Hi! The robotics labs that buy our arms want to teach them to turn, pinch and use ordinary household things, and a two-jaw gripper can't do that. I'd like us to build a right hand with three fingers and a thumb, sixteen joints in all, each driven and read on its own. Count on about 100 a year. Labs stop listening at roughly €15,000, so parts and labour should stay under €7,000.

It should hold 5 kg in a wrapped grasp for minutes, and lift 0.5 kg on the tip of any straight finger or the thumb. Unloaded joints should reach 480 degrees a second. Finger joints should bend 80 degrees, a bent finger should lean 20 degrees to either side, and the thumb should swing through 70 degrees, from flat beside the palm to across it. If somebody pushes a finger, it has to give way. Keep fingers under 32 mm wide, the palm under 55 mm thick with everything on it, and the open hand inside 280 by 280 mm. The arm leaves us 1,080 g. It's dry indoor work, but the backs of the fingers will hit shelves, and what gets scuffed should be cheap to replace.

The arm gives you 24 V, 100 W and CAN, and has no room for anything else of ours. Its adapter is a flat face, 64 by 46 mm, with two M3 threads 30 mm apart. A lab technician should be able to swap a finger with hex keys. We have our own milling, turning, sheet metal, welding, printing and small moulding, and board assembly. Outside we have the usual casting, gear cutting, heat treatment, extrusion, stamping and anodising firms, plus catalogue suppliers.

## Design

**What the joints must carry**

Five kilograms is 49 N, or about 12 N a digit. In a wrapped grasp it acts some 45 mm from the knuckle, so a knuckle sees 0.55 N m.

The fingertip load is harder. The middle of a fingertip lies 119 mm from the knuckle, so 0.5 kg asks 4.9 N × 0.119 m = 0.58 N m. With the finger's own weight I estimate 0.67. The thumb's tip is 151 mm from its swing axis: 0.74 N m, or about 0.87 with its own weight. I set the peaks at 0.70 N m for fifteen joints and 0.90 for the thumb's swing.

**Where sixteen motors go**

The arm has no room, so a forearm full of motors and tendons is out. Tendons from the palm would keep the fingers light, but sixteen motors and their pulleys would crowd a palm that also needs an opening for the thumb, and a finger swap would mean re-tensioning. I put a drive at every joint.

A motor and planetary gearhead in line across the joint would be slim. But the motor alone is 15 mm long, and four planetary stages, bearings and a sensor don't fit beside it in 32 mm. Motor and gear train therefore lie side by side, with all shafts parallel to the joint. The case is 35 mm long, 19.6 thick and 22 wide, and its raised pads bring it to 27.5. The axis is 27 mm from the tail, so two drives tail to tail make a 54 mm finger link with almost no other structure.

The cost limit settles the rest. Sixteen strain-wave reducers with brushless motors and encoders would take most of €7,000. One drive built 1,600 times a year, with a brushed motor, spur gears and a potentiometer, gives a fair chance.

**Motor and gears**

The motor is a coreless 10 × 15 mm type: 24 V, 30 ohm, 6.8 mN m/A, 33,500 rpm. Three stages at 92:1 would give 0.0068 × 92 × 0.8 A = 0.50 N m even stalled and without losses, which is too little. Four stages, 41/10, 36/9, 36/8 and 35/7, give 369:1.

- Speed: 33,500 / 369 = 91 rpm, or 545 degrees a second.
- Torque, at an estimated 66 per cent efficiency: 0.0068 × 369 × 0.66 = 1.66 N m per ampere. So 0.70 N m takes 0.43 A and 0.90 takes 0.55 A.
- Holding: friction now helps. 0.87 × 0.66 / (369 × 0.0068) = 0.23 A, just under the 0.24 A that I allow for good.

A worm would save stages but would lock, and a pushed finger must give way.

At 0.90 N m the last mesh carries 0.90 / 0.00615 = 146 N on teeth of module 0.3, 4.5 mm wide. That needs case-hardened 16MnCr5, which I also use for the second and third wheels and all arbors. The first wheel carries under 4 N and is brass. The arbors run in oil-filled bronze bushes.

The output shaft runs right through the drive, in a 6 × 10 and a 3 × 9 ball bearing. At the gear end a 4.7 mm square takes the cheek, hub or thumb housing, pressed on and drawn tight by a centre screw. The far end is a 2.2 mm pivot for the opposite cheek, so each bending joint is held on both sides.

**Fingers that lean, and a thumb that crosses**

A finger's first axis could stand square to the palm, which spreads straight fingers, or run along the finger, which sweeps a bent one sideways. The brief asks for the second. The swivel drive then stands upright in the palm with its 35 mm length across the thickness. Three bending joints follow, at spacings of 54 and 38.4 mm.

The thumb's swing axis stands nearly upright too. It turns a milled housing that holds the roll drive, followed by two bending joints. The drive's own bearings are only 17 mm apart, so a third bearing in a support below the housing widens the base to about 45 mm.

**The palm**

A palm milled as one shell would turn most of a 114 × 95 × 41 mm block into chips. Two 2.8 mm plates do the job instead. The gear covers of the four drives in the palm span the 35.8 mm between them and have ears for the screws, so the drives hold the plates apart. A small spacer supports the open edge. Plate dowels locate every seat, and a 2 mm screw head sinks flush with 0.8 mm left under it.

The wrist is a block between the plates, held by twelve M2 screws. With the hand level, 5 kg at 80 mm and the hand's own weight make about 5 N m. Across the block's half width of 17.9 mm that is some 140 N in each M3 bolt, which is easy.

**How the pieces are made**

At 100 hands a year most tools don't pay. Even the drive case, cast, would still need its bush seats, motor pilot and dowel holes machined. The structure is therefore milled from stock, and its metal also carries the motors' heat away. The drive cases, their covers and the palm plates are magnesium AZ31B, a third lighter than the 6061-T6 of the rest: all in aluminium, the hand would weigh about 1,220 g, 140 too many. The shortest thread in the magnesium, 2.9 mm of M1.6, strips at about 1.3 kN, while its screw, tightened to 0.1 N m, pulls 0.3. Warming by 60 degrees takes only 0.0014 mm from the bushes' press of 0.02. Bare magnesium tarnishes where it is handled, so the anodising firm gives it a conversion coat, about 0.001 mm thick. Its chips can burn, so mill it without water and keep a metal-fire extinguisher by the machine. Gears are turned and hobbed, and tip cores turned. The fingertips are silicone moulded on those cores, in simple moulds. Covers on the fingers' backs are printed ABS held by acrylic tape: they take the scuffs and peel off. The thumb has none.

**Leads across moving joints**

Each drive has its own board with motor bridge, controller and potentiometer. Three-core flat leads, 0.4 × 1.4 mm, carry 24 V, ground and data from drive to drive. Where it crosses a bending joint, a lead stands on edge in a pocket inside the cheek and loops round the pivot, between two slit silicone grips. The grips clip on from the side, so leads go in with both plugs fitted. The main board in the palm has a fuse for each digit.

**Assembly and service**

Each drive is built and closed on its gear side first. Every piece that sits on a square is pressed on while the shaft's far end is still bare and rests on an anvil, so the bearings don't take the pressing force. Digits are built outward from the root, set on the back plate's dowels and screwed down. Then come the main board, the front plate and the wrist block.

To swap a finger, take off the front plate (18 screws) and the board cover (4), unplug two leads, and remove two screws from the back.

**Check against the brief**

- 5 kg grasp: to be tested. The knuckles have 0.70 N m for 0.55, and hold it with about 0.15 A. But the thumb's swing bears its 12 N only up to about 75 mm from its axis, so the object's shape and the thumb's pose decide. Which objects keep the thumb within that has to be worked out before release.
- 0.5 kg on a straight tip: to be tested. The margins are 4 per cent at the knuckle and 3 at the thumb's swing, and rest on the assumed efficiency. If it proves lower, the current limits must rise toward the 0.6 A that a hot motor can take.
- Speed: to be tested. The motor's free speed gives 545 degrees a second, and the gears' idle drag may cost 12 per cent of that before it falls below 480.
- Bend: met, 92 degrees at the least for 80. Lean: met, 27 each way for 20, as long as the neighbours are straight or lean along; missed between bent neighbours that stay put, where 16 mm of gap over a reach of 108 allows only 8 or 9 degrees, so the software must lean them along. A straight finger only turns in place. Thumb swing: met, 80 for 70.
- Gives way when pushed: missed for a sideways push on a straight finger, which no joint follows; otherwise to be tested. There is no brake, so the hand also goes limp without power. A held 5 kg would then fall, so before release the hand's 24 V needs a battery backup outside the arm, and an arm stop must halt the fingers but keep their grip until the load is set down. The battery's running time has to be worked out, and it adds to the cost.
- Sizes: met. Fingers are 27.5 mm wide for 32, the palm 46.5 thick over its switch for 55, the open hand 248 × 246 for 280 × 280. The spread thumb's tip hangs 3 mm below the wrist face, well outside the adapter.
- Mass: to be tested. The magnesium pieces weigh 351 g, where aluminium would take 535, so I estimate 1,220 − 184 = 1,036 g against 1,080. That leaves only about 40 g to spare on an estimate, and the cheek caps and sprung seats described below must come out of it, so the first hand has to be weighed.
- Supply: 24 V and CAN met, 100 W not shown yet. All motors at peak could draw 7 A, or 168 W, so software must hold the hand to 100 W.
- Adapter: met, 56.4 × 41.4 mm on its 64 × 46, with two M3 bolts 30 mm apart. There is no dowel, and the bolts' play allows about 0.8 degrees of twist, so calibrate after mounting.
- Finger swap: met, 24 screws and one 1.5 mm hex key. Replaceable covers: met on a straight finger, where they stand 12.8 mm from its middle and the silicone tip 12, but the metal cheeks only 9.8. On a bent one the cheeks' bare corners stick out at the joints and need caps.
- Cost: not costed, so parts and labour have to be priced against the €7,000 before release. The single drive, brushed motors, potentiometers and lack of large tools serve it.

Two more weak spots. Above about 0.55 N m the last mesh's flanks are past what they bear for good in motion, so moving peaks are for seconds; standing still they bear 2,400 MPa, and 0.90 N m makes 1,920. And a sideways force on a straight fingertip reaches the swivel's main bearing about ninefold, so by its static load rating roughly 23 N is the limit. Before release each finger's fork needs a sprung seat on its hub that tips sideways below that; its room and weight are still to be worked out. The model lacks four things needed before release: the sprung seats, the cheek caps, the battery backup and the arm stop.

design.py (build123d, millimetres) builds the pieces and their assembly, and ends with product, the parts list, where each made piece names the folder of its shop programs. Its other words: bodies: what moves as one, the first standing still; joins: how the copies of a body hold; joints: a tree, each at 0 in the pose drawn; couples: gears, screws, belts and cables; cables: drawn only; order: each copy with the way it comes from, and how far; show: about six seconds of the product at work; stands: false if it is held, hung or bolted down; mounted: what a wall, door or bench holds; part_of: the larger machine; carries: the load of its use; yearly: how many are made in a year; spec: the ratings, loads, sizes and flows of such a product; drives: what moves each axis; tools: tool points with their payload. Part 1 of 2:

FILE: design.py
import math
from collections import defaultdict, namedtuple
from itertools import accumulate

from build123d import *


# Axes, from the middle of the wrist face
WRIST_HEIGHT = 3.1  # the spread thumb hangs below the wrist face
SPLAY = 5
MIDDLE_ROOT, SIDE_ROOT = (0, 95.7), (43.5, 93.5)
ROOT_LINK, LONG_LINK, MIDDLE_LINK, END_LINK = 16.4, 54, 38.4, 38.7
THUMB_ROOT = (19.3, 18.2, 49)
THUMB_OUT, THUMB_FORWARD, THUMB_DOWN = 39.9, 5, 27
THUMB_ROOT_LINK, THUMB_LINK, THUMB_END_LINK = 17.7, 51.4, 54.3
FINGER_RANGES = {"swivel": [-27, 27], "knuckle": [-11, 92], "middle": [-10, 98], "end": [-13, 93]}
THUMB_RANGES = {"swing": [0, 80], "roll": [-6, 67], "bend": [-11, 94], "end": [-9, 98]}  # the swing works from 15, and lies flat at 0
PEAK_TORQUE, RATED_TORQUE, JOINT_SPEED = 0.7, 0.39, 545
SWING_TORQUE = 0.9  # the thumb's swing has the longest lever, and is allowed more current

# ISO 4762 screws, all set with medium threadlocker, and their holes
Screw = namedtuple("Screw", "d pitch head key clear recess")
M1_6, M2, M2_5, M3 = Screw(1.6, 0.35, 3, 1.5, 1.8, 3.3), Screw(2, 0.4, 3.8, 1.5, 2.2, 4), Screw(2.5, 0.45, 4.5, 2, 2.7, 5), Screw(3, 0.5, 5.5, 2.5, 3.4, 6.2)
COUNTERSINK = 4.5  # head of an ISO 10642 M2
LEAD_IN, PLAY, PRESS, GAP = 0.3, 0.04, 0.02, 0.05
REAM_ROOM = 0.7  # a blind reamed hole is so much deeper than what it holds
SHORT_THREAD, CROSS_THREAD, CASE_THREAD = 4.8, 4.1, 5.2

# Drive: z is the joint axis, with the gears toward +z, and x runs from the nose to the tail
NOSE, TAIL, THICK, WIDE = 8, LONG_LINK / 2, 19.6, 27.5
NOSE_R, TAIL_R = 5, 1
SEAM, STEP, FACE, PAD = 6.25, 10.25, 11, WIDE / 2
FOOT = 4.7
PAD_START, PAD_END, PAD_R = 9.7, TAIL - FOOT, 5.5
SCREW_Y, SCREW_IN = 7.4, FOOT / 2
TAIL_SCREWS = [(TAIL - SCREW_IN, side * SCREW_Y) for side in (1, -1)]
CROSS_SCREWS = [(side * SCREW_Y, SCREW_IN) for side in (1, -1)]
NOSE_SCREWS = [(-4.5, side * 7.2) for side in (1, -1)]
NOSE_SEAT = 9.3
DOWELS, DOWEL_D, DOWEL_LENGTH, DOWEL_DEPTH = [(9.5, -7.6), (24.9, -4.2)], 2, 16, 2.8
DOWEL_SLIP = 2.02  # covers and seats lift off their dowels by hand

# Four spur stages from the output back to the motor, 41/10 x 36/9 x 36/8 x 35/7 = 369; teeth and journals run in lithium grease with MoS2
# The steel teeth are case-hardened round their roots: their flanks bear 1500 MPa for good and 2400 standing, and their roots 600 both ways.
# The last mesh has 1260, 1500, 1690 and 1920 MPa on its flanks at 0.39, 0.55, 0.7 and 0.9 N m, and 400 at most in its roots.
Stage = namedtuple("Stage", "teeth leaves shift heading wheel pinion")
STAGES = [
    Stage(41, 10, 0.6, 22, (1.55, 6.05), (1.3, 6.05)),  # this pinion ends clear of the cover and the second wheel, over the arbors' whole end play
    Stage(36, 9, 0.45, 3.5, (-0.7, 1.3), (-0.9, 6.45)),
    Stage(36, 8, 0.65, -16, (6.45, 7.65), (6.35, 7.95)),
    Stage(35, 7, 0.5, -124, (7.95, 8.95), (7.85, 9.05)),
]
MODULE, BACKLASH, PRESSURE_ANGLE = 0.3, 0.02, 20
SPANS = [Vector(MODULE * (s.teeth + s.leaves) / 2, 0).rotate(Axis.Z, s.heading) for s in STAGES]
CENTRES = [(0, 0), *((v.X, v.Y) for v in accumulate(SPANS))]
OUTPUT, THIRD, SECOND, FIRST, MOTOR = CENTRES
WHEEL_BORES, WHEEL_PRESS, COLLAR_D = [2.4, 2, 2], 0.015, 2.3  # the steel wheels are pressed on straight knurls
GEAR_FLOOR, LOW_ROOF, HIGH_ROOF = -1, 7.8, 9.2

# Each arbor runs in two oil-filled bronze bushes, pressed flush into case and cover on a sizing mandrel that leaves their bores H7
Bush = namedtuple("Bush", "piece bore length mouths")
BUSHES = [Bush("Large bush", 2, 2, (GEAR_FLOOR, LOW_ROOF)), Bush("Small bush", 1.5, 1.5, (GEAR_FLOOR, HIGH_ROOF)), Bush("Small bush", 1.5, 1.5, (SEAM, HIGH_ROOF))]
BUSH_D, JOURNAL_PLAY, JOURNAL_CONE, END_PLAY = 3, 0.02, 0.4, 0.1

# The motor is centred by its boss in a reamed pilot, and bonded round its can
MOTOR_D, MOTOR_LENGTH, MOTOR_FACE, MOTOR_BOSS, MOTOR_BORE, MOTOR_PILOT = 10, 15, 3.4, 4, 10.1, 4.01
VOLTS, MOTOR_OHMS, PEAK_AMPS, SWING_AMPS = 24, 30, 0.43, 0.55

# Output shaft, its MR106 and MR93 bearings, potentiometer and joint board
Bearing = namedtuple("Bearing", "bore outside width inner_land outer_land")
MAIN_BEARING, IDLER_BEARING = Bearing(6, 10, 2.5, 7.2, 8.8), Bearing(3, 9, 2.5, 4.8, 7.2)
MAIN_END, IDLER_END, SHAFT_END = 9.1, -10.4, 11.9
PIVOT_D, PIVOT_START, PIVOT_END = 2.2, -11.1, -PAD  # the shaft's end pilots the idler cheek, and lies flush in it
MAIN_START, IDLER_START = MAIN_END - MAIN_BEARING.width, IDLER_END + IDLER_BEARING.width
BEARING_FIT = 0.005  # ground h5 push fits: the horn clamps the main ring, and the idler ring floats
SHOULDER_D, SHAFT_THREAD = 7, 4.1
SQUARE, SQUARE_R, HORN_D = 4.7, 0.85, 8
HORN_ROOM = 0.25  # at the shaft's end and at its journal, so that a horn clamps even a bearing ring that is 0.12 under its width
SQUARE_START, HORN_FLOOR = MAIN_END - HORN_ROOM, SHAFT_END + HORN_ROOM
POT_BORE, POT_FLAT, POT_WIDE, POT_HIGH, POT_ROTOR, FLAT_END = 4, 1.5, 11, 2.1, 6, -2.8  # the usual D bore, 4 by 3.5
POT_SEAT = POT_BORE - 0.02  # flat lies on flat, and locking varnish fills the rest
NECK_D, NECK_START, NECK_RAMP, NECK_R = 3.7, GEAR_FLOOR - 0.4, 0.5, 0.5
SHAFT_HOLE, PIVOT_HOLE = POT_BORE + 0.4, IDLER_BEARING.bore + 0.4
IDLER_LIP, IDLER_RELIEF = 6.5, IDLER_END - 0.15
TAIL_SOCKET, NOSE_SOCKET, MOTOR_PADS = (15.6, 5.4), (6.8, 5.4), [(9.2, -2.2), (9.2, -3.8)]
BOARD_THICK, BOARD_PLAY, BOARD_LEDGE, BOARD_ROOF, BOARD_FLOOR, PAD_FLOOR = 0.8, 0.1, 0.6, -3.1, -10.1, -12.9
CHIP_ROOF, ROOF_STEP = -3.8, 10.5  # the roof is lower beyond the potentiometer

# A lead is a flat high-flex cable, 0.4 x 1.4: three AWG 30 cores, each of 102 copper-alloy strands of 0.025, side by side in a PFA jacket.
# Its ends are zipped apart and crimped in Pico-EZmate plugs
LEAD_THICK, CORE_PITCH, LEAD_Z = 0.4, 0.5, (PAD_FLOOR - FACE) / 2
LEAD_WIDE = 2 * CORE_PITCH + LEAD_THICK
PLUG_PITCH, PLUG_EXIT, PLUG_WINDOW, SLOT_WIDE = 1.2, 2.5, (2.5, 6.5), 1.7
# A slit grip clips on a finished lead from the side; an open notch squeezes it shut and holds it by its flanges
GRIP_NOTCH, GRIP_SQUEEZE, GRIP_NECK, GRIP_FLANGE, GRIP_WIDE, GRIP_ROOM = 2, 0.25, 1.4, 0.6, 3, 5
GRIP_LOW, GRIP_TOP = PAD_FLOOR - LEAD_Z, -STEP - LEAD_Z

# Cheeks, in the coordinates of the drive that they straddle
CHEEK_INSIDE = FACE + 0.3
CHEEK_REACH, LONG_CHEEK_REACH = MIDDLE_LINK - PAD_END, THUMB_LINK - PAD_END
CHEEK_SHOULDER, CHEEK_ARC, CHEEK_TIP_R = -14, [(-7.5, 8.8), (3.3, 3), (7.8, -THICK / 2)], 2.5
LACING_D, LACING_PITCH, LACING_FROM_FOOT = 1.8, 5, 7.5
CASE_GRIP, CHEEK_GRIP = PAD_START, -12.2  # the lead is free between these
LOOP_ROOM = [(CHEEK_GRIP, 12, 0), (CHEEK_GRIP, -3.5, 2), (-7, -9, 4), (2.5, -9, 4), (6, -4.5, 2), (12, -4.5, 0), (12, 12, 0)]
TONGUE_R, TONGUE_HEADING, TONGUE_ANGLE = 1.85, 135, 21  # the tongue carries the pivot from the front
GRIP_BACK = CHEEK_GRIP - GRIP_NECK
GUIDE_X, GUIDE_END, GUIDE_MOUTH = GRIP_BACK - SLOT_WIDE, -0.8, -4  # a lip in the root cheek's foot turns the lead toward the back

# Covers on the backs of the fingers, whose eaves reach past the joints' axes
BACK_HIGH, BACK_WALL, BACK_EAVE, BACK_FOOT, BACK_RIB, BACK_CHAMFER, SHORT_BACK_END = 3, 1.5, 2.5, 2.5, 4, 0.5, 20.5

# Root seats, hubs and forks
SEAT_NOSE = 8.8
EAR_LONG, EAR_OUT, EAR_HIGH, EAR_SCREW_Y, EAR_SCREW_Z = 9.5, 13.4, 4.4, 11.4, 6.75
EAR_SCREWS = [(side * EAR_SCREW_Y, EAR_SCREW_Z) for side in (1, -1)]
STOP_START, STOP_TOP, STOP_CHAMFER = 15.6, 17, 1.8
PIN_LENGTH, PIN_Y = 5, 3.7  # dowels in the back plate locate each seat
ROOT_PINS, THUMB_PINS = ([(side * PIN_Y, z) for side in (1, -1)] for z in (11, 8.6))
END_PLATE_WIDE, END_PLATE_NOSE, END_PLATE_SKIRT = 22, 9.3, 4.5
LUG_START, LUG_Y = 13.5, 4.9
HUB_D, HUB_PILOT, HUB_TOP, HUB_PITCH = 15.6, 6, 13.8, 8.4
HUB_SCREWS = [(x * HUB_PITCH / 2, y * HUB_PITCH / 2) for x in (1, -1) for y in (1, -1)]

# Fingertips
TIP_D, TIP_HIGH = 24, END_LINK - CHEEK_REACH
CORE_D, CORE_HIGH, CORE_FLANGE, CORE_PILOT, CORE_PILOT_HIGH, CORE_THREAD = 12, 16, 18, 8, 0.8, 6
CORE_RECESS = CORE_PILOT_HIGH + 0.2  # the core sits on its flange, and its pilot only centres it

# Palm
PLATE, PALM_FRONT, PALM_BACK = 2.8, -SEAT_NOSE, TAIL
PALM_TOP, PALM_EDGE, PALM_CORNER_R = 94.8, 13.8, 3
HEEL_END, WRIST_HOLLOW = (-37.5, 10.6), (-30.9, 6.6)
WINDOW_TOP, WINDOW_BOTTOM, WINDOW_END, FRONT_WINDOW, BACK_WINDOW = 0.5, -36.5, 13.3, -17.7, 4
BLOCK_LONG, BLOCK_HIGH, BLOCK_LOW, BLOCK_STEP = 56.4, 13.3, 6.1, 1
BOLT_PITCH, BOLT_SEAT, PASSAGE_D = 30, 2.8, 10
BLOCK_SCREWS = [(-23, 4), (-8, 4), (8, 4), (23, 4), (-23, 10.5), (-8, 10.5)]
BLOCK_THREAD = 8
BLOCK_PLAY, BLOCK_CHAMFER = 0.1, 1  # the hand slides down over the block, led by its tall part
SUPPORT_WIDE, SUPPORT_THICK, SUPPORT_TOP, SUPPORT_PITCH = 20, 5, -36.7, 15.6
SPACER_WIDE, SPACER_HIGH, SPACER_DOWN, SPACER_PITCH = 5, 15, 45.5, 10
SUPPORT_PINS, PIN_DEPTH = [(side * 4.5, -SUPPORT_THICK / 2) for side in (1, -1)], PIN_LENGTH - PLATE + REAM_ROOM
MAIN_BOARD, MAIN_BOARD_AT, STANDOFF = (36, 46, 1.6), (-29.4, 39.5), 20
MAIN_BOARD_SCREWS = [(x, y) for x in (15.3, -15.3) for y in (1.5, -16.5)]
LEAD_SOCKETS = [(4 * k - 14, 8 if k % 2 else 15) for k in range(8)]  # two for each digit
SUPPLY_SOCKET, SUPPLY_Y, SUPPLY_PITCH, PEG_X, PEG_D = (9.9, 9.65, 7.4), -7.5, 3, 4.6, 3  # Micro-Fit 3.0, 2 x 2, facing the palm's open side
SWITCH_PADS, WIRE_D = [(-3.5, -14), (3.5, -14)], 1.5
COVER_HIGH, COVER_WALL, COVER_LEG, LEAD_PAD = 4.6, 1.5, 2.6, (32, 3, 2)
SWITCH_AT, SWITCH_BODY, SWITCH_CUTOUT = (MAIN_BOARD_AT[0], 38), (19, 12.7, 11), (19.8, 13)

# Swing housing: z is the swing axis and x runs out along the thumb
HOUSING_X, HOUSING_Y, HOUSING_HIGH = (-7, 22), (-26, 8), 35.6
HOUSING_FRONT_R, HOUSING_BACK_R, HOUSING_WALL, HOUSING_WEB = 8, 7, 1.6, 7.8
SWING_DRIVE_Z, ROLL_DRIVE_X = PAD + 0.7, THUMB_OUT - PAD
SWING_BOSS_D, SWING_SCREW_SEAT, SPIGOT_END = 12, -10.5, SUPPORT_TOP - MAIN_BEARING.width - 0.3
SPIGOT_SHOULDER = SUPPORT_TOP + 0.3  # the swing drive holds the housing along its axis, and the spigot floats in the lower bearing
WAY_FLOOR, GROOVE_FLOOR, PIVOT_ROOM_D, PIVOT_ROOM_END = -PAD - 0.2, -2.5, 4, PIVOT_END - 0.4
HOUSING_LEAD_Z = GROOVE_FLOOR - GRIP_LOW
THUMB_GRIP = Vector(13.7, HOUSING_Y[1] - GRIP_NECK / 2, HOUSING_LEAD_Z)  # holds the lead that goes on along the thumb
PALM_GRIP = Vector(7.2, (SWING_BOSS_D + LEAD_THICK) / 2, HOUSING_LEAD_Z)  # holds the lead from the palm, which winds on the boss

FINGER_ROOTS = {
    "index": Pos(SIDE_ROOT[0], 0, SIDE_ROOT[1]) * Rot(0, SPLAY, 0),
    "middle": Pos(MIDDLE_ROOT[0], 0, MIDDLE_ROOT[1]),
    "ring": Pos(-SIDE_ROOT[0], 0, SIDE_ROOT[1]) * Rot(0, -SPLAY, 0),
}
SWING = Pos(THUMB_ROOT) * Rot(0, SPLAY, 0)
SWING_DRIVE = Plane((0, 0, SWING_DRIVE_Z), x_dir=(0, -1, 0), z_dir=(0, 0, -1))
ROLL_DRIVE = Plane((ROLL_DRIVE_X, -THUMB_FORWARD, -THUMB_DOWN), x_dir=(0, 0, 1), z_dir=(1, 0, 0))


def point(place, x=0, y=0, z=0):
    return tuple((place * Pos(x, y, z)).position)


def way(place, x=0, y=0, z=0):
    return tuple((place * Pos(x, y, z)).position - place.position)


def on_palm(place, x, z):
    """A point of a digit's frame, as it lies on the palm plates."""
    return point(place, x, 0, z)[::2]


SEAT_SCREWS = [on_palm(root, side * EAR_SCREW_Y, EAR_SCREW_Z - PAD) for root in FINGER_ROOTS.values() for side in (1, -1)]
SEAT_SCREWS += [on_palm(SWING, side * EAR_SCREW_Y, SWING_DRIVE_Z - EAR_SCREW_Z) for side in (1, -1)]
SUPPORT_SCREWS = [on_palm(SWING, side * SUPPORT_PITCH / 2, SUPPORT_TOP - SUPPORT_THICK / 2) for side in (1, -1)]
SPACER_SCREWS = [on_palm(FINGER_ROOTS["ring"], SPACER_WIDE / 2 - PALM_EDGE, side * SPACER_PITCH / 2 - SPACER_DOWN) for side in (1, -1)]
FRAME_SCREWS = SEAT_SCREWS + SUPPORT_SCREWS + SPACER_SCREWS
STANDOFFS = [(MAIN_BOARD_AT[0] + x, MAIN_BOARD_AT[1] + y) for x, y in MAIN_BOARD_SCREWS]
PLATE_PINS = [on_palm(root, y, z - PAD) for root in FINGER_ROOTS.values() for y, z in ROOT_PINS] + [on_palm(SWING, y, SWING_DRIVE_Z - z) for y, z in THUMB_PINS]
PLATE_PINS += [on_palm(SWING, x, SUPPORT_TOP + z) for x, z in SUPPORT_PINS] + [on_palm(FINGER_ROOTS["ring"], SPACER_WIDE / 2 - PALM_EDGE, -SPACER_DOWN)]
PALM_INSIDE, PALM_MIDDLE = PALM_BACK - PALM_FRONT, (PALM_BACK + PALM_FRONT) / 2
BLOCK_WIDE = PALM_INSIDE - BLOCK_PLAY
BOLTS = [(side * BOLT_PITCH / 2, 0) for side in (-1, 1)]


# Sketches


def rounded(corners):
    """A polygon of (x, y, radius) corners."""
    with BuildSketch() as sketch:
        with BuildLine():
            Polyline([c[:2] for c in corners], close=True)
        make_face()
        for x, y, radius in corners:
            if radius:
                fillet(sketch.vertices().sort_by_distance((x, y, 0))[0], radius)
    return sketch.sketch


def oblong(x0, x1, y0, y1, r0=0, r1=None):
    """A rectangle whose corners have radius r0 at x0 and r1 at x1."""
    r1 = r0 if r1 is None else r1
    return rounded([(x0, y0, r0), (x1, y0, r1), (x1, y1, r1), (x0, y1, r0)])


def strip(x0, x1, r0=0, r1=0, wide=THICK):
    return oblong(x0, x1, -wide / 2, wide / 2, r0, r1)


def discs(*circles):
    with BuildSketch() as sketch:
        for centre, radius in circles:
            with Locations(centre):
                Circle(radius)
    return sketch.sketch


def square(size):
    return oblong(-size / 2, size / 2, -size / 2, size / 2, SQUARE_R + (size - SQUARE) / 2)


def tip_diameter(teeth, shift):
    """Pinions are topped, so that their teeth keep a land."""
    return MODULE * (teeth + 2 + 2 * shift - 0.8 * max(shift, 0))


def spur(teeth, shift):
    """An involute gear with a tooth on +x."""
    alpha, pitch = math.radians(PRESSURE_ANGLE), MODULE * teeth / 2
    base, tip = pitch * math.cos(alpha), tip_diameter(teeth, shift) / 2
    root = pitch + MODULE * (shift - 1.25)
    foot = max(root, base)
    middle = foot + 0.4 * (tip - foot)
    half = (MODULE * (math.pi / 2 + 2 * shift * math.tan(alpha)) - BACKLASH) / (2 * pitch) + math.tan(alpha) - alpha

    def flank(radius, tooth, side):
        roll = math.acos(min(base / radius, 1))
        angle = 2 * math.pi * (tooth % teeth) / teeth + side * (half - math.tan(roll) + roll)
        return radius * math.cos(angle), radius * math.sin(angle)

    edges = []
    for k in range(teeth):
        for side in (-1, 1):
            edges.append(Edge.make_three_point_arc(*(flank(r, k, side) for r in (foot, middle, tip))))
            if foot > root:
                edges.append(Edge.make_line(flank(root, k, side), flank(foot, k, side)))
        edges.append(Edge.make_line(flank(tip, k, -1), flank(tip, k, 1)))
        edges.append(Edge.make_line(flank(root, k, 1), flank(root, k + 1, -1)))
    return Face(Wire.combine(edges)[0])


def joint_board_outline(grow=0):
    """Round at the nose, with a tongue beside the motor."""
    with BuildSketch() as sketch:
        Circle(7)
        add(rounded([(-1.2, -8.8, 2), (7.4, -8.8, 2), (7.4, -5.4, 1), (10.7, -5.4, 2), (10.7, 2.4, 2), (22, 2.4, 2), (22, 8.8, 2), (-1.2, 8.8, 2)]))
        if grow:
            offset(amount=grow)
    return sketch.sketch


def main_board_outline():
    """The corner at the heel of the hand follows the palm."""
    x, y = MAIN_BOARD[0] / 2, MAIN_BOARD[1] / 2
    return rounded([(-x, -y, 7), (x, -y, 1), (x, y, 1), (-x, y, 1)])


def cheek_outline(reach, front):
    """front is 1 or -1: the side of y toward which the joint bends."""
    arc = [(x, front * y) for x, y in CHEEK_ARC]
    with BuildSketch() as sketch:
        with BuildLine():
            ThreePointArc(*arc)
            Polyline(arc[2], (-reach, arc[2][1]), (-reach, -arc[2][1]), (CHEEK_SHOULDER, -arc[2][1]), arc[0])
        make_face()
        fillet(sketch.vertices().sort_by(Axis.X)[-1], CHEEK_TIP_R)
    return sketch.sketch


def palm_outline(window):
    index, ring = FINGER_ROOTS["index"], FINGER_ROOTS["ring"]
    right, left, heel = on_palm(index, PALM_EDGE, -0.6), on_palm(ring, -PALM_EDGE, -0.6), on_palm(ring, -PALM_EDGE, -65)
    edge = point(SWING.inverse() * index, PALM_EDGE)[0]
    notch = [(edge, WINDOW_TOP, 9), (window, WINDOW_TOP, 2.5), (window, WINDOW_BOTTOM, 3), (WINDOW_END, WINDOW_BOTTOM, 0)]
    corners = [(right, PALM_CORNER_R), *((on_palm(SWING, x, z), r) for x, z, r in notch)]
    with BuildSketch() as sketch:
        with BuildLine():
            ThreePointArc(left, (0, PALM_TOP), right)
            Polyline(*(p for p, _ in corners), (BLOCK_LONG / 2, 0), (-BLOCK_LONG / 2, 0))
            ThreePointArc((-BLOCK_LONG / 2, 0), WRIST_HOLLOW, HEEL_END)
            TangentArc(heel, HEEL_END, tangent=Line(left, heel) % 1)
        make_face()
        for corner, radius in [*corners, (left, PALM_CORNER_R)]:
            if radius:
                fillet(sketch.vertices().sort_by_distance((*corner, 0))[0], radius)
    return sketch.sketch


# Features of the piece that is being built


def pad(sketch, z0, z1, plane=Plane.XY, mode=Mode.ADD):
    extrude(plane.offset(z0) * sketch, amount=z1 - z0, dir=plane.z_dir, mode=mode)


def pocket(sketch, z0, z1, plane=Plane.XY):
    pad(sketch, z0, z1, plane, Mode.SUBTRACT)


def turned(profile, mode=Mode.ADD, fillets=()):
    """Revolves (diameter, z) points about z; fillets gives the radius at some of them."""
    revolve(Plane.XZ * rounded([(d / 2, z, dict(fillets).get((d, z), 0)) for d, z in dict.fromkeys(profile)]), Axis.Z, mode=mode)


def holes(centres, d, mouth, end, lead_in=0, plane=Plane.XY):
    """Holes from z = mouth to z = end, with a chamfer at the mouth."""
    inward = plane.z_dir * math.copysign(1, end - mouth)
    with Locations([Plane(plane.from_local_coords((x, y, mouth)), z_dir=inward) for x, y in centres]):
        Cylinder(d / 2, abs(end - mouth), align=(Align.CENTER, Align.CENTER, Align.MIN), mode=Mode.SUBTRACT)
        if lead_in:
            Cone(d / 2 + lead_in, d / 2, lead_in, align=(Align.CENTER, Align.CENTER, Align.MIN), mode=Mode.SUBTRACT)


def screw_holes(centres, screw, mouth, seat, end, plane=Plane.XY):
    """Counterbored clearance holes; the heads bear at z = seat."""
    holes(centres, screw.clear, mouth, end, plane=plane)
    holes(centres, screw.recess, mouth, seat, plane=plane)


def tapped_ends(centres, ends, depth, plane):
    """M2 holes in two opposite faces."""
    holes(centres, M2.d, ends[0], ends[0] + depth, plane=plane)
    holes(centres, M2.d, ends[1], ends[1] - depth, plane=plane)


def horn(plane=Plane.XY):
    """A boss that the centre screw draws tight onto an output shaft's square, and against the main bearing's inner ring"""
    pad(discs((OUTPUT, HORN_D / 2)), MAIN_END, CHEEK_INSIDE, plane)
    pocket(square(SQUARE), MAIN_END, HORN_FLOOR, plane)
    loft([plane.offset(MAIN_END) * square(SQUARE + 2 * LEAD_IN), plane.offset(MAIN_END + LEAD_IN) * square(SQUARE)], ruled=True, mode=Mode.SUBTRACT)


def bush_seats(side):
    """Centre, mouth and floor of the seats in the case (-1) or in the cover (1)."""
    return [(centre, bush.mouths[side > 0], bush.mouths[side > 0] + side * (bush.length + REAM_ROOM)) for centre, bush in zip(CENTRES[1:], BUSHES)]


def cover_outside(side):
    """The outside of a drive's cover: face, pad, step for a cheek, and notches for the nose screws."""
    pad(strip(-NOSE, TAIL, NOSE_R, TAIL_R), side * SEAM, side * STEP)
    pad(strip(-NOSE, PAD_END, NOSE_R), side * STEP, side * FACE)
    pad(strip(PAD_START, PAD_END, PAD_R), side * FACE, side * PAD)
    r = M1_6.recess / 2
    for x, y in NOSE_SCREWS:
        pocket(oblong(-2 * NOSE, x + r, *sorted((y - math.copysign(r, y), 2 * y)), r), side * NOSE_SEAT, side * FACE)
    holes(NOSE_SCREWS, M1_6.clear, side * SEAM, side * FACE)
    holes(TAIL_SCREWS, M2.clear, side * SEAM, side * STEP)


def gear_room():
    """The inside of a gear cover"""
    pocket(discs((THIRD, 1.9), (SECOND, 5.75), (FIRST, 5.65), (MOTOR, 3.5)), SEAM, LOW_ROOF)
    pocket(discs((SECOND, 2.2), (FIRST, 5.65), (MOTOR, 2.2)), SEAM, HIGH_ROOF)
    pocket(Pos(THIRD) * Rot(0, 0, STAGES[1].heading) * strip(0, 3, wide=3.8), SEAM, LOW_ROOF)
    holes([OUTPUT], MAIN_BEARING.outside, SEAM, MAIN_END, LEAD_IN)
    holes([OUTPUT], MAIN_BEARING.outer_land, MAIN_END, FACE)
    for centre, mouth, floor in bush_seats(1):
        holes([centre], BUSH_D, mouth, floor, LEAD_IN)
    holes(DOWELS, DOWEL_SLIP, SEAM, SEAM + DOWEL_DEPTH, LEAD_IN)


# The drive


def make_drive_case():
    with BuildPart() as case:
        pad(strip(-NOSE, TAIL, NOSE_R, TAIL_R), -SEAM, SEAM)
        pocket(discs((OUTPUT, 6.6), (THIRD, 5.85), (SECOND, 2)), GEAR_FLOOR, SEAM)
        pocket(joint_board_outline(BOARD_PLAY), -SEAM, BOARD_THICK + BOARD_PLAY - SEAM)
        pocket(joint_board_outline(-BOARD_LEDGE), -SEAM, CHIP_ROOF)
        pocket(joint_board_outline(-BOARD_LEDGE) & strip(-NOSE, ROOF_STEP), -SEAM, BOARD_ROOF)
        holes([MOTOR], MOTOR_BORE, -SEAM, MOTOR_FACE, LEAD_IN)
        holes([MOTOR], MOTOR_PILOT, SEAM, MOTOR_FACE)
        holes([OUTPUT], SHAFT_HOLE, GEAR_FLOOR, BOARD_ROOF, LEAD_IN)
        for centre, mouth, floor in bush_seats(-1):
            holes([centre], BUSH_D, mouth, floor, LEAD_IN)
        holes(DOWELS, DOWEL_D, SEAM, -SEAM, LEAD_IN)
        for centres, screw in ((TAIL_SCREWS, M2), (NOSE_SCREWS, M1_6)):
            holes(centres, screw.d - screw.pitch, SEAM, -SEAM)
            holes(centres, screw.d, SEAM, SEAM - CASE_THREAD)
            holes(centres, screw.d, -SEAM, CASE_THREAD - SEAM)
    return case.part


def make_gear_cover():
    with BuildPart() as cover:
        cover_outside(1)
        gear_room()
    return cover.part


def make_rear_cover():
    """The nose lead's plug passes through its window, and the grip is clipped on behind it; its slot drops over the leads at the tail."""
    side, slot = THICK / 2 - 1.6, SLOT_WIDE / 2
    with BuildPart() as cover:
        cover_outside(-1)
        # Room for the board's parts, the wires and the motor
        pocket(joint_board_outline(-BOARD_LEDGE), -SEAM, IDLER_START)
        pocket(rounded([(5.4, -4.8, 1.4), (PAD_START + 6, -4.8, 0), (PAD_START + 6, side, 0), (3, side, 1.4), (5.4, 1.5, 2)]), -SEAM, BOARD_FLOOR)
        pocket(strip(CASE_GRIP + GRIP_NECK, PAD_END - 1, PAD_R - 1, 2, 2 * side), -SEAM, PAD_FLOOR)
        holes([MOTOR], MOTOR_BORE + 0.1, -SEAM, PAD_FLOOR)
        pocket(oblong(PAD_START + 1, MOTOR[0], -5.8, -1.7, 0.85), -SEAM, PAD_FLOOR)
        # Slot, window and notch for the leads
        pocket(rounded([(PAD_END - 4, -slot, 0), (TAIL + 1, -slot, 0), (TAIL + 1, slot, 0), (PAD_END + 2, slot, 1), (PAD_END - 2, side - 0.5, 0)]), -SEAM, PAD_FLOOR)
        pocket(strip(PAD_START - PLUG_WINDOW[0], PAD_START, 0.85, wide=PLUG_WINDOW[1]), -SEAM, -FACE)
        pocket(strip(PAD_START - 1, CASE_GRIP + GRIP_NECK + 1, wide=GRIP_NOTCH), -SEAM, PAD_FLOOR)
        holes([OUTPUT], IDLER_BEARING.outside, IDLER_START, IDLER_END, LEAD_IN)
        holes([OUTPUT], IDLER_LIP, IDLER_END, IDLER_RELIEF)
        holes([OUTPUT], PIVOT_HOLE, IDLER_RELIEF, -FACE)
        holes(DOWELS, DOWEL_SLIP, -SEAM, -SEAM - DOWEL_DEPTH, LEAD_IN)
    return cover.part


def arbor_steps(k, pinion_d):
    """(diameter, from, to) of each step, from the lower end: journal, wheel seat, pinion, collar and journal, or journal, pinion, wheel seat and journal where the wheel sits above. The shoulders run against the bushes."""
    bush, (p0, p1) = BUSHES[k], STAGES[k].pinion
    low, high, reach = bush.mouths[0] + END_PLAY, bush.mouths[1] - END_PLAY, END_PLAY + bush.length + JOURNAL_CONE
    journal, seat_d = bush.bore - JOURNAL_PLAY, WHEEL_BORES[k] + WHEEL_PRESS
    if STAGES[k + 1].wheel < STAGES[k].pinion:
        between = [(seat_d, low, p0), (pinion_d, p0, p1), (COLLAR_D, p1, high)]
    else:
        between = [(pinion_d, low, p1), (seat_d, p1, high)]
    return [(journal, low - reach, low), *between, (journal, high, high + reach)]


def arbor_profile(k, pinion_d):
    """The steps as (diameter, z); the journals end in cones beyond their bushes."""
    (journal, low), *between, (_, high) = [(d, z) for d, *ends in arbor_steps(k, pinion_d) for z in ends]
    tip = journal - JOURNAL_CONE
    return [(tip, low), (journal, low + JOURNAL_CONE), *between, (journal, high - JOURNAL_CONE), (tip, high)]


def arbor(k):
    profile = arbor_profile(k, BUSHES[k].bore)
    with BuildPart() as shaft:
        turned([(0, profile[0][1]), *profile, (0, profile[-1][1])])
        pad(spur(STAGES[k].leaves, STAGES[k].shift), *STAGES[k].pinion)
    return shaft.part


def wheel(k):
    stage = STAGES[k + 1]
    mouth, end = stage.wheel[::-1] if stage.wheel < STAGES[k].pinion else stage.wheel
    with BuildPart() as gear:
        pad(spur(stage.teeth, -stage.shift), *stage.wheel)
        holes([(0, 0)], WHEEL_BORES[k], mouth, end, LEAD_IN / 2)
    return gear.part


def make_third_arbor():
    return arbor(0)


def make_second_arbor():
    return arbor(1)


def make_first_arbor():
    return arbor(2)


def make_third_wheel():
    return wheel(0)


def make_second_wheel():
    return wheel(1)


def make_first_wheel():
    return wheel(2)


def output_profile(wheel_d):
    """Pivot, idler journal, potentiometer seat, neck that clears the third wheel, wheel, shoulder and main journal."""
    (low, high), idler, main = STAGES[0].wheel, IDLER_BEARING.bore - BEARING_FIT, MAIN_BEARING.bore - BEARING_FIT
    pivot, pot = PIVOT_D - PLAY, IDLER_START + END_PLAY
    return [
        (pivot - 2 * LEAD_IN, PIVOT_END), (pivot, PIVOT_END + LEAD_IN), (pivot, PIVOT_START),
        (idler - LEAD_IN, PIVOT_START), (idler, PIVOT_START + LEAD_IN), (idler, pot), (POT_SEAT - LEAD_IN, pot), (POT_SEAT, pot + LEAD_IN),
        (POT_SEAT, NECK_START), (NECK_D, NECK_START + NECK_RAMP), (NECK_D, low), (wheel_d, low),
        (wheel_d, high), (SHOULDER_D, high), (SHOULDER_D, MAIN_START), (main, MAIN_START), (main, SHAFT_END - LEAD_IN), (main - 2 * LEAD_IN, SHAFT_END),
    ]


def make_output_gear():
    stage = STAGES[0]
    with BuildPart() as gear:
        turned([(0, PIVOT_END), *output_profile(SHOULDER_D + 1), (0, SHAFT_END)], fillets={(NECK_D, stage.wheel[0]): NECK_R})
        pad(spur(stage.teeth, -stage.shift), *stage.wheel)
        pocket(discs((OUTPUT, SHOULDER_D)) - square(SQUARE + PRESS), SQUARE_START, SHAFT_END)
        pocket(Rot(0, 0, stage.heading) * strip(POT_FLAT, POT_BORE), PIVOT_END, FLAT_END)
        holes([OUTPUT], M2.d, SHAFT_END, SHAFT_END - SHAFT_THREAD)
    return gear.part


def make_joint_board():
    with BuildPart() as board:
        pad(joint_board_outline(), 0, BOARD_THICK)
        holes([OUTPUT], SHAFT_HOLE, 0, BOARD_THICK)
    return board.part


# Gear covers that also seat their drives


def seat(top, back, pins):
    """Its ears span the two palm plates, with the back plate at x = back; what stands above the pad stops the fork."""
    low, high = EAR_SCREW_Z - EAR_HIGH / 2, EAR_SCREW_Z + EAR_HIGH / 2
    with BuildPart() as cover:
        pad(strip(-SEAT_NOSE, TAIL), SEAM, FACE)
        pad(strip(PAD_START, TAIL), FACE, PAD)
        if top > PAD:
            pad(strip(STOP_START, TAIL), PAD, top)
            chamfer(cover.edges(Select.LAST).filter_by(Axis.Z).group_by(Axis.X)[0], STOP_CHAMFER)
        for x in (-SEAT_NOSE, TAIL - EAR_LONG):
            pad(strip(x, x + EAR_LONG, wide=2 * EAR_OUT), low, high)
        pocket(strip(-SEAT_NOSE, TAIL, wide=THICK + 2 * GAP), low, SEAM)
        gear_room()
        screw_holes(NOSE_SCREWS, M1_6, FACE, NOSE_SEAT, SEAM)
        screw_holes(TAIL_SCREWS, M2, top, PAD - M2.d, SEAM)
        holes(EAR_SCREWS, M2.d - M2.pitch, -SEAT_NOSE, TAIL, plane=Plane.YZ)
        tapped_ends(EAR_SCREWS, (-SEAT_NOSE, TAIL), SHORT_THREAD, Plane.YZ)
        holes(pins, DOWEL_SLIP, back, back - math.copysign(PIN_DEPTH, back), LEAD_IN, Plane.YZ)
    return cover.part


def make_root_seat():
    return seat(STOP_TOP, TAIL, ROOT_PINS)


def make_thumb_seat():
    return seat(PAD, -SEAT_NOSE, THUMB_PINS)


def make_thumb_end_plate():
    with BuildPart() as cover:
        pad(strip(-END_PLATE_NOSE, TAIL, wide=END_PLATE_WIDE), END_PLATE_SKIRT, STEP)
        pad(strip(-END_PLATE_NOSE, PAD_END, wide=END_PLATE_WIDE), STEP, FACE)
        pocket(strip(-NOSE - GAP, TAIL, NOSE_R, 0, THICK + 2 * GAP), END_PLATE_SKIRT, SEAM)
        gear_room()
        screw_holes(NOSE_SCREWS, M1_6, FACE, NOSE_SEAT, SEAM)
        holes(TAIL_SCREWS, M2.clear, STEP, SEAM)
    return cover.part


def make_roll_stop():
    """Its foot lies in the step of the thumb's end plate, and its lug stops the fork."""
    edge = END_PLATE_WIDE / 2
    with BuildPart() as plate:
        pad(strip(-END_PLATE_NOSE, TAIL, wide=END_PLATE_WIDE), FACE, PAD)
        pad(strip(PAD_END, TAIL, wide=END_PLATE_WIDE), STEP, FACE)
        pad(rounded([(LUG_START, LUG_Y, 2), (TAIL, LUG_Y, 0), (TAIL, edge, 0), (LUG_START, edge, 0)]), PAD, STOP_TOP)
        holes([OUTPUT], HUB_D + 0.6, PAD, FACE)
        holes([SECOND, FIRST], BUSH_D, FACE, FACE + REAM_ROOM)  # clear the ends of two arbors
        screw_holes(TAIL_SCREWS, M2, STOP_TOP, PAD - M2.d, STEP)
    return plate.part


# Forks


def hub_heights(link):
    """The face that carries the fork, and the end of its pilot."""
    top = PAD + link - CHEEK_REACH
    return top, top + 1.5


def hub(link):
    """Sits on the square of a swivel or roll drive, and carries a fork whose axis is link from the root."""
    (top, end), pilot = hub_heights(link), HUB_PILOT - PLAY
    with BuildPart() as disc:
        turned([(0, CHEEK_INSIDE), (HUB_D, CHEEK_INSIDE), (HUB_D, top), (pilot, top), (pilot, end - LEAD_IN), (pilot - 2 * LEAD_IN, end), (0, end)])
        horn()
        screw_holes([OUTPUT], M2, end, HUB_TOP, HORN_FLOOR)
        holes(HUB_SCREWS, M2.d, top, CHEEK_INSIDE)
    return disc.part


def make_root_hub():
    return hub(ROOT_LINK)


def make_thumb_hub():
    return hub(THUMB_ROOT_LINK)


def cross_piece():
    """The block between two cheeks' feet."""
    pad(strip(-STEP, STEP), 0, FOOT)
    tapped_ends(CROSS_SCREWS, (-STEP, STEP), CROSS_THREAD, Plane.YZ)


def make_fork_base():
    with BuildPart() as base:
        cross_piece()
        holes([OUTPUT], HUB_PILOT, 0, FOOT, LEAD_IN)
        screw_holes(HUB_SCREWS, M2, FOOT, FOOT / 2, 0)
    return base.part


def make_tip_seat():
    with BuildPart() as base:
        cross_piece()
        holes([OUTPUT], CORE_PILOT, FOOT, FOOT - CORE_RECESS, LEAD_IN)
        screw_holes([OUTPUT], M2_5, 0, M2_5.d, FOOT)
    return base.part


def foot_screws(reach):
    return [(SCREW_IN - reach, side * SCREW_Y) for side in (1, -1)]


def lacing_holes(reach):
    return [(LACING_FROM_FOOT - reach, k * LACING_PITCH) for k in (-1, 0, 1)]


def cheek_plate(reach, front, side):
    outline = cheek_outline(reach, front)
    pad(outline, side * STEP, side * PAD)
    pocket(strip(FOOT - reach, TAIL, wide=WIDE), side * STEP, side * CHEEK_INSIDE)
    screw_holes(foot_screws(reach), M2, side * PAD, side * (PAD - M2.d), side * STEP)


def drive_cheek(reach, front, laced):
    with BuildPart() as cheek:
        cheek_plate(reach, front, 1)
        horn()
        holes([OUTPUT], M2.clear, PAD, HORN_FLOOR, (COUNTERSINK - M2.clear) / 2)
        if laced:
            holes(lacing_holes(reach), LACING_D, PAD, CHEEK_INSIDE)
    return cheek.part


def loop_room(front):
    """The room in which a lead's loop moves, round a wedge whose nose is centred on the pivot."""
    angle = math.radians(TONGUE_ANGLE)
    apex = -TONGUE_R / math.sin(angle)
    half = (TAIL - apex) * math.tan(angle)
    with BuildSketch() as sketch:
        add(rounded([(x, front * y, r) for x, y, r in LOOP_ROOM[::front]]))
        add(rounded([(apex, 0, TONGUE_R), (TAIL, -half, 0), (TAIL, half, 0)]), rotation=front * TONGUE_HEADING, mode=Mode.SUBTRACT)
        fillet(sketch.vertices().group_by(Axis.X)[0].sort_by(Axis.Y)[::front][-1], 0.85)
    return sketch.sketch


def idler_cheek(reach, front, way_out=None):
    with BuildPart() as cheek:
        cheek_plate(reach, front, -1)
        holes([OUTPUT], PIVOT_D, -CHEEK_INSIDE, -PAD, LEAD_IN)
        if way_out:  # the lead loops round the back of the pivot, and leaves through a grip in the foot
            pocket(loop_room(front), -STEP, PAD_FLOOR)
            pocket(strip(GRIP_BACK, CHEEK_GRIP, wide=GRIP_NOTCH), -STEP, PAD_FLOOR)
            pocket(strip(GUIDE_X, GRIP_BACK, wide=GRIP_ROOM), -STEP, PAD_FLOOR)
            pocket(way_out, -STEP, PAD_FLOOR)
    return cheek.part


def make_root_drive_cheek():
    return drive_cheek(CHEEK_REACH, 1, laced=False)


def make_root_idler_cheek():
    past_lip = [(GRIP_BACK, 0, 0), (GUIDE_X, 0, 0), (GUIDE_X, GUIDE_END, 0.7), (-CHEEK_REACH, GUIDE_END, 0), (-CHEEK_REACH, GUIDE_MOUTH, 0), (GRIP_BACK, GUIDE_MOUTH, 1)]
    return idler_cheek(CHEEK_REACH, 1, rounded(past_lip))


def make_finger_drive_cheek():
    return drive_cheek(CHEEK_REACH, -1, laced=True)


def make_middle_idler_cheek():
    return idler_cheek(CHEEK_REACH, -1, strip(-CHEEK_REACH, GUIDE_X, wide=GRIP_NOTCH))


def make_end_idler_cheek():
    return idler_cheek(CHEEK_REACH, -1)


def make_thumb_drive_cheek():
    return drive_cheek(LONG_CHEEK_REACH, 1, laced=True)


def make_thumb_idler_cheek():
    return idler_cheek(LONG_CHEEK_REACH, 1, strip(-LONG_CHEEK_REACH, GUIDE_X, wide=GRIP_NOTCH))


JOINING_SCREWS = [(x * SCREW_IN, y * SCREW_Y) for x in (1, -1) for y in (1, -1)]


def make_joining_plate():
    with BuildPart() as plate:
        pad(strip(-FOOT, FOOT), STEP, PAD)
        screw_holes(JOINING_SCREWS, M2, PAD, PAD - M2.d, STEP)
    return plate.part


def make_lead_grip():
    """The lead runs on edge along x. The slit is open toward -z, and its mouths flare"""
    neck, end, slit = GRIP_NECK / 2, GRIP_NECK / 2 + GRIP_FLANGE, LEAD_THICK / 2
    with BuildPart() as rubber:
        pad(strip(-neck, neck, wide=GRIP_NOTCH + GRIP_SQUEEZE), GRIP_LOW, GRIP_TOP)
        chamfer(rubber.edges().filter_by(Axis.X).group_by(Axis.Z)[0], GRIP_SQUEEZE)
        for x in (-end, neck):
            pad(strip(x, x + GRIP_FLANGE, wide=GRIP_WIDE), GRIP_LOW, GRIP_TOP)
        flank = [(end, 2 * slit, 0), (neck, slit, 0), (-neck, slit, 0), (-end, 2 * slit, 0)]
        pocket(rounded(flank + [(-x, -y, r) for x, y, r in flank]), GRIP_LOW, LEAD_WIDE / 2)
    return rubber.part


def link_cover(foot_end, roof_end):
    """A roof on two side walls and a rib. x runs from a joint's axis toward the palm, and z out of the finger's back."""
    under = BACK_HIGH - BACK_WALL
    profile = [(BACK_FOOT, 0), (foot_end, 0), (roof_end, under), (roof_end, BACK_HIGH), (-BACK_EAVE, BACK_HIGH), (-BACK_EAVE, under)]
    with BuildPart() as cover:
        pad(rounded([(x, z, 0) for x, z in profile]), -FACE, FACE, Plane.XZ)  # as wide as the cases, so that the cheeks pass it
        chamfer(cover.edges().group_by(Axis.Z)[-1], BACK_CHAMFER)
        for y0, y1 in ((BACK_RIB / 2, FACE - BACK_WALL), (BACK_WALL - FACE, -BACK_RIB / 2)):
            pocket(oblong(-BACK_EAVE, roof_end, y0, y1), 0, under)
    return cover.part


def make_long_link_cover():
    return link_cover(LONG_LINK - BACK_FOOT, LONG_LINK + BACK_EAVE)


def make_middle_link_cover():
    return link_cover(SHORT_BACK_END - BACK_WALL, SHORT_BACK_END)


# Fingertips

CORE_PROFILE = [(CORE_FLANGE, 0), (CORE_FLANGE, 1.2), (CORE_D - 3, 1.2), (CORE_D - 3, 4.2), (CORE_D, 4.2), (CORE_D, CORE_HIGH - 3), (CORE_D - 6, CORE_HIGH)]
CORE_PILOT_PROFILE = [(CORE_PILOT - PLAY - 2 * LEAD_IN, -CORE_PILOT_HIGH), (CORE_PILOT - PLAY, LEAD_IN - CORE_PILOT_HIGH), (CORE_PILOT - PLAY, 0)]


def make_tip_core():
    with BuildPart() as core:
        turned([(0, -CORE_PILOT_HIGH), *CORE_PILOT_PROFILE, *CORE_PROFILE, (0, CORE_HIGH)])
        holes([OUTPUT], M2_5.d, -CORE_PILOT_HIGH, CORE_THREAD - CORE_PILOT_HIGH)
    return core.part


def tip_dome():
    r = TIP_D / 2
    with BuildPart() as dome:
        with BuildSketch(Plane.XZ):
            with BuildLine():
                Polyline((0, TIP_HIGH), (0, 0), (r, 0), (r, TIP_HIGH - r))
                RadiusArc((0, TIP_HIGH), (r, TIP_HIGH - r), r)
            make_face()
        revolve(axis=Axis.Z)
    return dome.part


def make_fingertip():
    with BuildPart() as tip:
        add(tip_dome())
        turned([(0, 0), *CORE_PROFILE, (0, CORE_HIGH)], Mode.SUBTRACT)
    return tip.part


# Palm


def make_front_plate():
    with BuildPart() as plate:
        pad(palm_outline(FRONT_WINDOW), 0, PLATE)
        screw_holes(FRAME_SCREWS + BLOCK_SCREWS, M2, PLATE, PLATE - M2.d, 0)
    return plate.part


def make_back_plate():
    (x, y), w, h = SWITCH_AT, SWITCH_CUTOUT[0] / 2, SWITCH_CUTOUT[1] / 2
    with BuildPart() as plate:
        pad(palm_outline(BACK_WINDOW), 0, PLATE)
        screw_holes(FRAME_SCREWS + BLOCK_SCREWS + STANDOFFS, M2, 0, M2.d, PLATE)
        holes(PLATE_PINS, DOWEL_D, 0, PLATE, LEAD_IN)
        pocket(oblong(x - w, x + w, y - h, y + h, 0.85), 0, PLATE)  # takes a 21 x 15 rocker switch
    return plate.part


def make_mounting_block():
    with BuildPart() as block:
        pad(strip(-BLOCK_LONG / 2, BLOCK_LONG / 2, wide=BLOCK_WIDE), 0, BLOCK_LOW)
        pad(strip(-BLOCK_LONG / 2, BLOCK_STEP, wide=BLOCK_WIDE), BLOCK_LOW, BLOCK_HIGH)
        chamfer(block.edges().filter_by(Axis.X).group_by(Axis.Z)[-1], BLOCK_CHAMFER)
        holes([(0, 0)], PASSAGE_D, 0, BLOCK_HIGH, LEAD_IN)
        screw_holes(BOLTS, M3, BLOCK_HIGH, BOLT_SEAT, 0)  # for two ISO 4762 M3 bolts into the arm's adapter
        tapped_ends(BLOCK_SCREWS, (-BLOCK_WIDE / 2, BLOCK_WIDE / 2), BLOCK_THREAD, Plane.XZ)
    return block.part

def make_pivot_support():
    with BuildPart() as support:
        pad(strip(-SUPPORT_WIDE / 2, SUPPORT_WIDE / 2, wide=PALM_INSIDE), -SUPPORT_THICK, 0)
        holes([(0, THUMB_ROOT[1] - PALM_MIDDLE)], MAIN_BEARING.outside, 0, -MAIN_BEARING.width, LEAD_IN)
        holes([(0, THUMB_ROOT[1] - PALM_MIDDLE)], MAIN_BEARING.outer_land, 0, -SUPPORT_THICK)
        tapped_ends([(side * SUPPORT_PITCH / 2, -SUPPORT_THICK / 2) for side in (1, -1)], (-PALM_INSIDE / 2, PALM_INSIDE / 2), SHORT_THREAD, Plane.XZ)
        holes(SUPPORT_PINS, DOWEL_SLIP, -PALM_INSIDE / 2, PIN_DEPTH - PALM_INSIDE / 2, LEAD_IN, Plane.XZ)
    return support.part


def make_edge_spacer():
    with BuildPart() as spacer:
        Box(SPACER_WIDE, PALM_INSIDE, SPACER_HIGH)
        tapped_ends([(0, side * SPACER_PITCH / 2) for side in (1, -1)], (-PALM_INSIDE / 2, PALM_INSIDE / 2), SHORT_THREAD, Plane.XZ)
        holes([(0, 0)], DOWEL_SLIP, -PALM_INSIDE / 2, PIN_DEPTH - PALM_INSIDE / 2, LEAD_IN, Plane.XZ)
    return spacer.part


def make_swing_housing():
    (x0, x1), (y0, y1), wall = HOUSING_X, HOUSING_Y, HOUSING_WALL
    web, outside, side = HOUSING_WEB - ROLL_DRIVE_X, x0 - ROLL_DRIVE_X, -THUMB_FORWARD - THICK / 2 - wall
    spigot, screw_y = MAIN_BEARING.bore - PLAY / 2, -THUMB_FORWARD - SCREW_Y
    rim, notch, near, far = y1 - GRIP_NECK, GRIP_NOTCH / 2, PALM_GRIP.X - GRIP_NECK / 2, PALM_GRIP.X + GRIP_NECK / 2
    with BuildPart() as housing:
        pad(rounded([(x0, y0, 1), (x1, y0, HOUSING_FRONT_R), (x1, y1, 0), (x0, y1, HOUSING_BACK_R)]), -HOUSING_HIGH, 0)
        pocket(rounded([(x0 + wall, y0 + wall, 3.5), (x1 - wall - 1, y0 + wall, 4.4), (x1 - wall - 1, side, 3.5), (HOUSING_WEB, side, 0), (HOUSING_WEB, -6.8, 3.5), (x0 + wall, -6.8, 3.5)]), -HOUSING_HIGH, 0)
        pocket(oblong(x0, 0, screw_y - 2.2, screw_y + 2.2), -FOOT, 0)  # way for a screw and its driver
        # Boss for the swing drive's square, and spigot for the lower bearing
        pad(discs((OUTPUT, SWING_BOSS_D / 2)), 0, SWING_DRIVE_Z - CHEEK_INSIDE)
        horn(SWING_DRIVE)
        turned([(0, SPIGOT_END), (spigot - 2 * LEAD_IN, SPIGOT_END), (spigot, SPIGOT_END + LEAD_IN), (spigot, SPIGOT_SHOULDER), (SHOULDER_D, SPIGOT_SHOULDER), (SHOULDER_D, -HOUSING_HIGH), (0, -HOUSING_HIGH)])
        screw_holes([OUTPUT], M2, SPIGOT_END, SWING_SCREW_SEAT, SWING_DRIVE_Z - HORN_FLOOR)
        # Channel for the roll drive, stepped like its rear cover
        channel = THICK + 2 * GAP
        pocket(strip(-TAIL, TAIL, wide=channel), -STEP, 0, ROLL_DRIVE)
        pocket(strip(-TAIL, PAD_END + 0.1, wide=channel), -FACE, 0, ROLL_DRIVE)
        pocket(oblong(PAD_START - 0.5, PAD_END + 0.1, -WIDE, channel / 2, 2, 0), WAY_FLOOR, 0, ROLL_DRIVE)
        holes([(PAD_END - 0.8, THICK / 2 - 0.8)], 2.7, 0, WAY_FLOOR, plane=ROLL_DRIVE)  # corner relief
        holes([OUTPUT], PIVOT_ROOM_D, -FACE, PIVOT_ROOM_END, plane=ROLL_DRIVE)  # clears the end of the shaft
        # Both leads leave the roll drive's tail and are laid in from above: their way, the notches for their grips, and a rebate round the boss
        pocket(oblong(PAD_START, TAIL, -THUMB_FORWARD - rim, 3), WAY_FLOOR, 0, ROLL_DRIVE)
        pocket(oblong(PAD_START, TAIL, -WIDE, 0), -STEP, 0, ROLL_DRIVE)
        pocket(oblong(THUMB_GRIP.X - notch, THUMB_GRIP.X + notch, rim, y1), GROOVE_FLOOR, 0)
        pocket(rounded([(far, 2, 1), (THUMB_GRIP.X, 2, 0), (THUMB_GRIP.X, rim, 0), (far + 2.5, rim, 0), (far + 2.5, y1, 0), (far, y1, 0)]), GROOVE_FLOOR, 0)
        pocket(oblong(near, far, PALM_GRIP.Y - notch, PALM_GRIP.Y + notch), GROOVE_FLOOR, 0)
        pocket(oblong(x0, near, PALM_GRIP.Y - GRIP_ROOM / 2, y1) + oblong(x0, 0, screw_y, y1) - discs((OUTPUT, SWING_BOSS_D / 2)), GROOVE_FLOOR, 0)
        screw_holes(NOSE_SCREWS, M1_6, outside, web, 0, ROLL_DRIVE)
        holes(TAIL_SCREWS[:1], M2.clear, web - 1, 0, plane=ROLL_DRIVE)
    return housing.part


def make_main_board():
    w, _, thick = MAIN_BOARD
    with BuildPart() as board:
        pad(main_board_outline(), 0, thick)
        holes(MAIN_BOARD_SCREWS, M2.clear, 0, thick)
        holes([(PEG_X - w / 2, SUPPLY_Y)], PEG_D, 0, thick)
    return board.part


def make_board_cover():
    """Roof on four legs. Its screws press the rubber pad under its thick end onto the eight leads"""
    w, h, _ = MAIN_BOARD
    with BuildPart() as cover:
        pad(main_board_outline(), COVER_HIGH - COVER_WALL, COVER_HIGH)
        pad(oblong(-w / 2, w / 2, MAIN_BOARD_SCREWS[0][1] - 2 * COVER_LEG, h / 2, 1), LEAD_PAD[2], COVER_HIGH)
        pad(discs(*((centre, COVER_LEG) for centre in MAIN_BOARD_SCREWS)), 0, COVER_HIGH)
        holes(MAIN_BOARD_SCREWS, 2.4, 0, COVER_HIGH)
    return cover.part


# Bought parts


def make_screw(screw, length):
    d, head = screw.d, screw.head
    with BuildPart() as bolt:
        turned([(0, -length), (0.76 * d, -length), (d, 0.12 * d - length), (d, 0), (head, 0), (head, 0.9 * d), (0.92 * head, d), (0, d)])
        with BuildSketch(Plane.XY.offset(d)):
            RegularPolygon(screw.key / 2, 6, major_radius=False)
        extrude(amount=-0.55 * d, mode=Mode.SUBTRACT)
    return bolt.part


def make_centre_screw(length):
    d = M2.d
    with BuildPart() as bolt:
        turned([(0, -length), (0.8 * d, -length), (d, 0.1 * d - length), (d, (d - COUNTERSINK) / 2), (COUNTERSINK, 0), (0, 0)])
        with BuildSketch():
            RegularPolygon(1.3 / 2, 6, major_radius=False)
        extrude(amount=-0.75, mode=Mode.SUBTRACT)
    return bolt.part


def make_dowel(length):
    with BuildPart() as pin:
        turned([(0, 0), (0.8 * DOWEL_D, 0), (DOWEL_D, 0.2), (DOWEL_D, length - 0.2), (0.8 * DOWEL_D, length), (0, length)])
    return pin.part


def make_ring(inside, outside, width):
    with BuildPart() as ring:
        turned([(inside, 0), (outside, 0), (outside, width), (inside, width)])
    return ring.part


MOTOR_TABS = [(-1, 1.6), (-1, -1.6)]


def make_motor():
    tail = MOTOR_FACE - MOTOR_LENGTH
    with BuildPart() as can:
        turned([(0, tail), (MOTOR_D, tail), (MOTOR_D, MOTOR_FACE - LEAD_IN), (MOTOR_D - 2 * LEAD_IN, MOTOR_FACE), (MOTOR_BOSS, MOTOR_FACE), (MOTOR_BOSS, MOTOR_FACE + 1), (0, MOTOR_FACE + 1)])
        holes([(0, 0)], 1 + PLAY, MOTOR_FACE + 1, tail + 1)
        pad(discs(*((tab, 0.5) for tab in MOTOR_TABS)), tail - 0.8, tail)
    return can.part


def make_motor_shaft():
    stage = STAGES[3]
    with BuildPart() as shaft:
        pad(discs(((0, 0), 0.5)), MOTOR_FACE - MOTOR_LENGTH + 1 + GAP, stage.pinion[1])
        pad(spur(stage.leaves, stage.shift), *stage.pinion)
    return shaft.part


def make_potentiometer():
    with BuildPart() as body:
        pad(strip(-POT_WIDE / 2, POT_WIDE / 2, 5.4, 0.5, POT_WIDE), 0, POT_HIGH)
        holes([OUTPUT], POT_ROTOR + 0.1, 0, POT_HIGH)
    return body.part


def make_potentiometer_rotor():
    with BuildPart() as rotor:
        pad(discs((OUTPUT, POT_ROTOR / 2)), 0.1, POT_HIGH)
        pocket(discs((OUTPUT, POT_BORE / 2)) & strip(-POT_BORE, POT_FLAT), 0, POT_HIGH)
    return rotor.part


def make_lead_pad():
    long, wide, thick = LEAD_PAD
    with BuildPart() as rubber:
        pad(strip(-long / 2, long / 2, wide=wide), 0, thick)
    return rubber.part


def make_standoff():
    with BuildPart() as post:
        with BuildSketch():
            RegularPolygon(2, 6, major_radius=False)
        extrude(amount=STANDOFF)
        tapped_ends([(0, 0)], (0, STANDOFF), 6, Plane.XY)
    return post.part


def make_power_switch():
    w, h, deep = SWITCH_BODY
    with BuildPart() as switch:
        pad(strip(-w / 2, w / 2, wide=h), -deep, 0)
        pad(strip(-10.5, 10.5, wide=15), 0, 2)
        pad(rounded([(-8.3, 2, 0), (8.3, 2, 0), (8.3, 5.1, 0), (-8.3, 3.1, 0)]), -5, 5, Plane.XZ)
        for side in (1, -1):
            pad(strip(side * 3.5 - 0.4, side * 3.5 + 0.4, wide=4.8), -17.1, -deep)
    return switch.part


def make_supply_socket():
    """Its mouth is at x = 0."""
    long, wide, high = SUPPLY_SOCKET
    with BuildPart() as header:
        pad(strip(0, long, wide=wide), 0, high)
        pad(discs(((PEG_X, 0), PEG_D / 2 - GAP)), -3, 0)
        pad(rounded([(1, high, 0), (3.5, high, 0), (3.5, high + 1.4, 0)]), -0.7, 0.7, Plane.XZ)
        with BuildSketch(Plane.YZ), Locations((0, high / 2)), GridLocations(SUPPLY_PITCH, SUPPLY_PITCH, 2, 2):
            Rectangle(2.5, 2.5)
        extrude(amount=7, mode=Mode.SUBTRACT)
    return header.part


# Layout: where each copy stands, what it moves with, and when it goes in

places, bodies = defaultdict(list), defaultdict(list, palm=[])
joins, joints, couples, drives, cables, order = [], [], [], [], [], []
WRIST = Pos(0, 0, WRIST_HEIGHT)
UPRIGHT, FLIP = Rot(90, 0, 0), Rot(180, 0, 0)


def frame(origin, x_dir, z_dir):
    return Plane(origin, x_dir=x_dir, z_dir=z_dir).location


def copy(piece, place, body):
    places[piece].append(place)
    bodies[body].append(f"{piece}-{len(places[piece])}")
    return bodies[body][-1]


def step(copies, direction=None, travel=35):
    copies = [copies] if isinstance(copies, str) else list(copies)
    return {"put": copies, "from": direction, "travel": travel} if direction else {"put": copies}
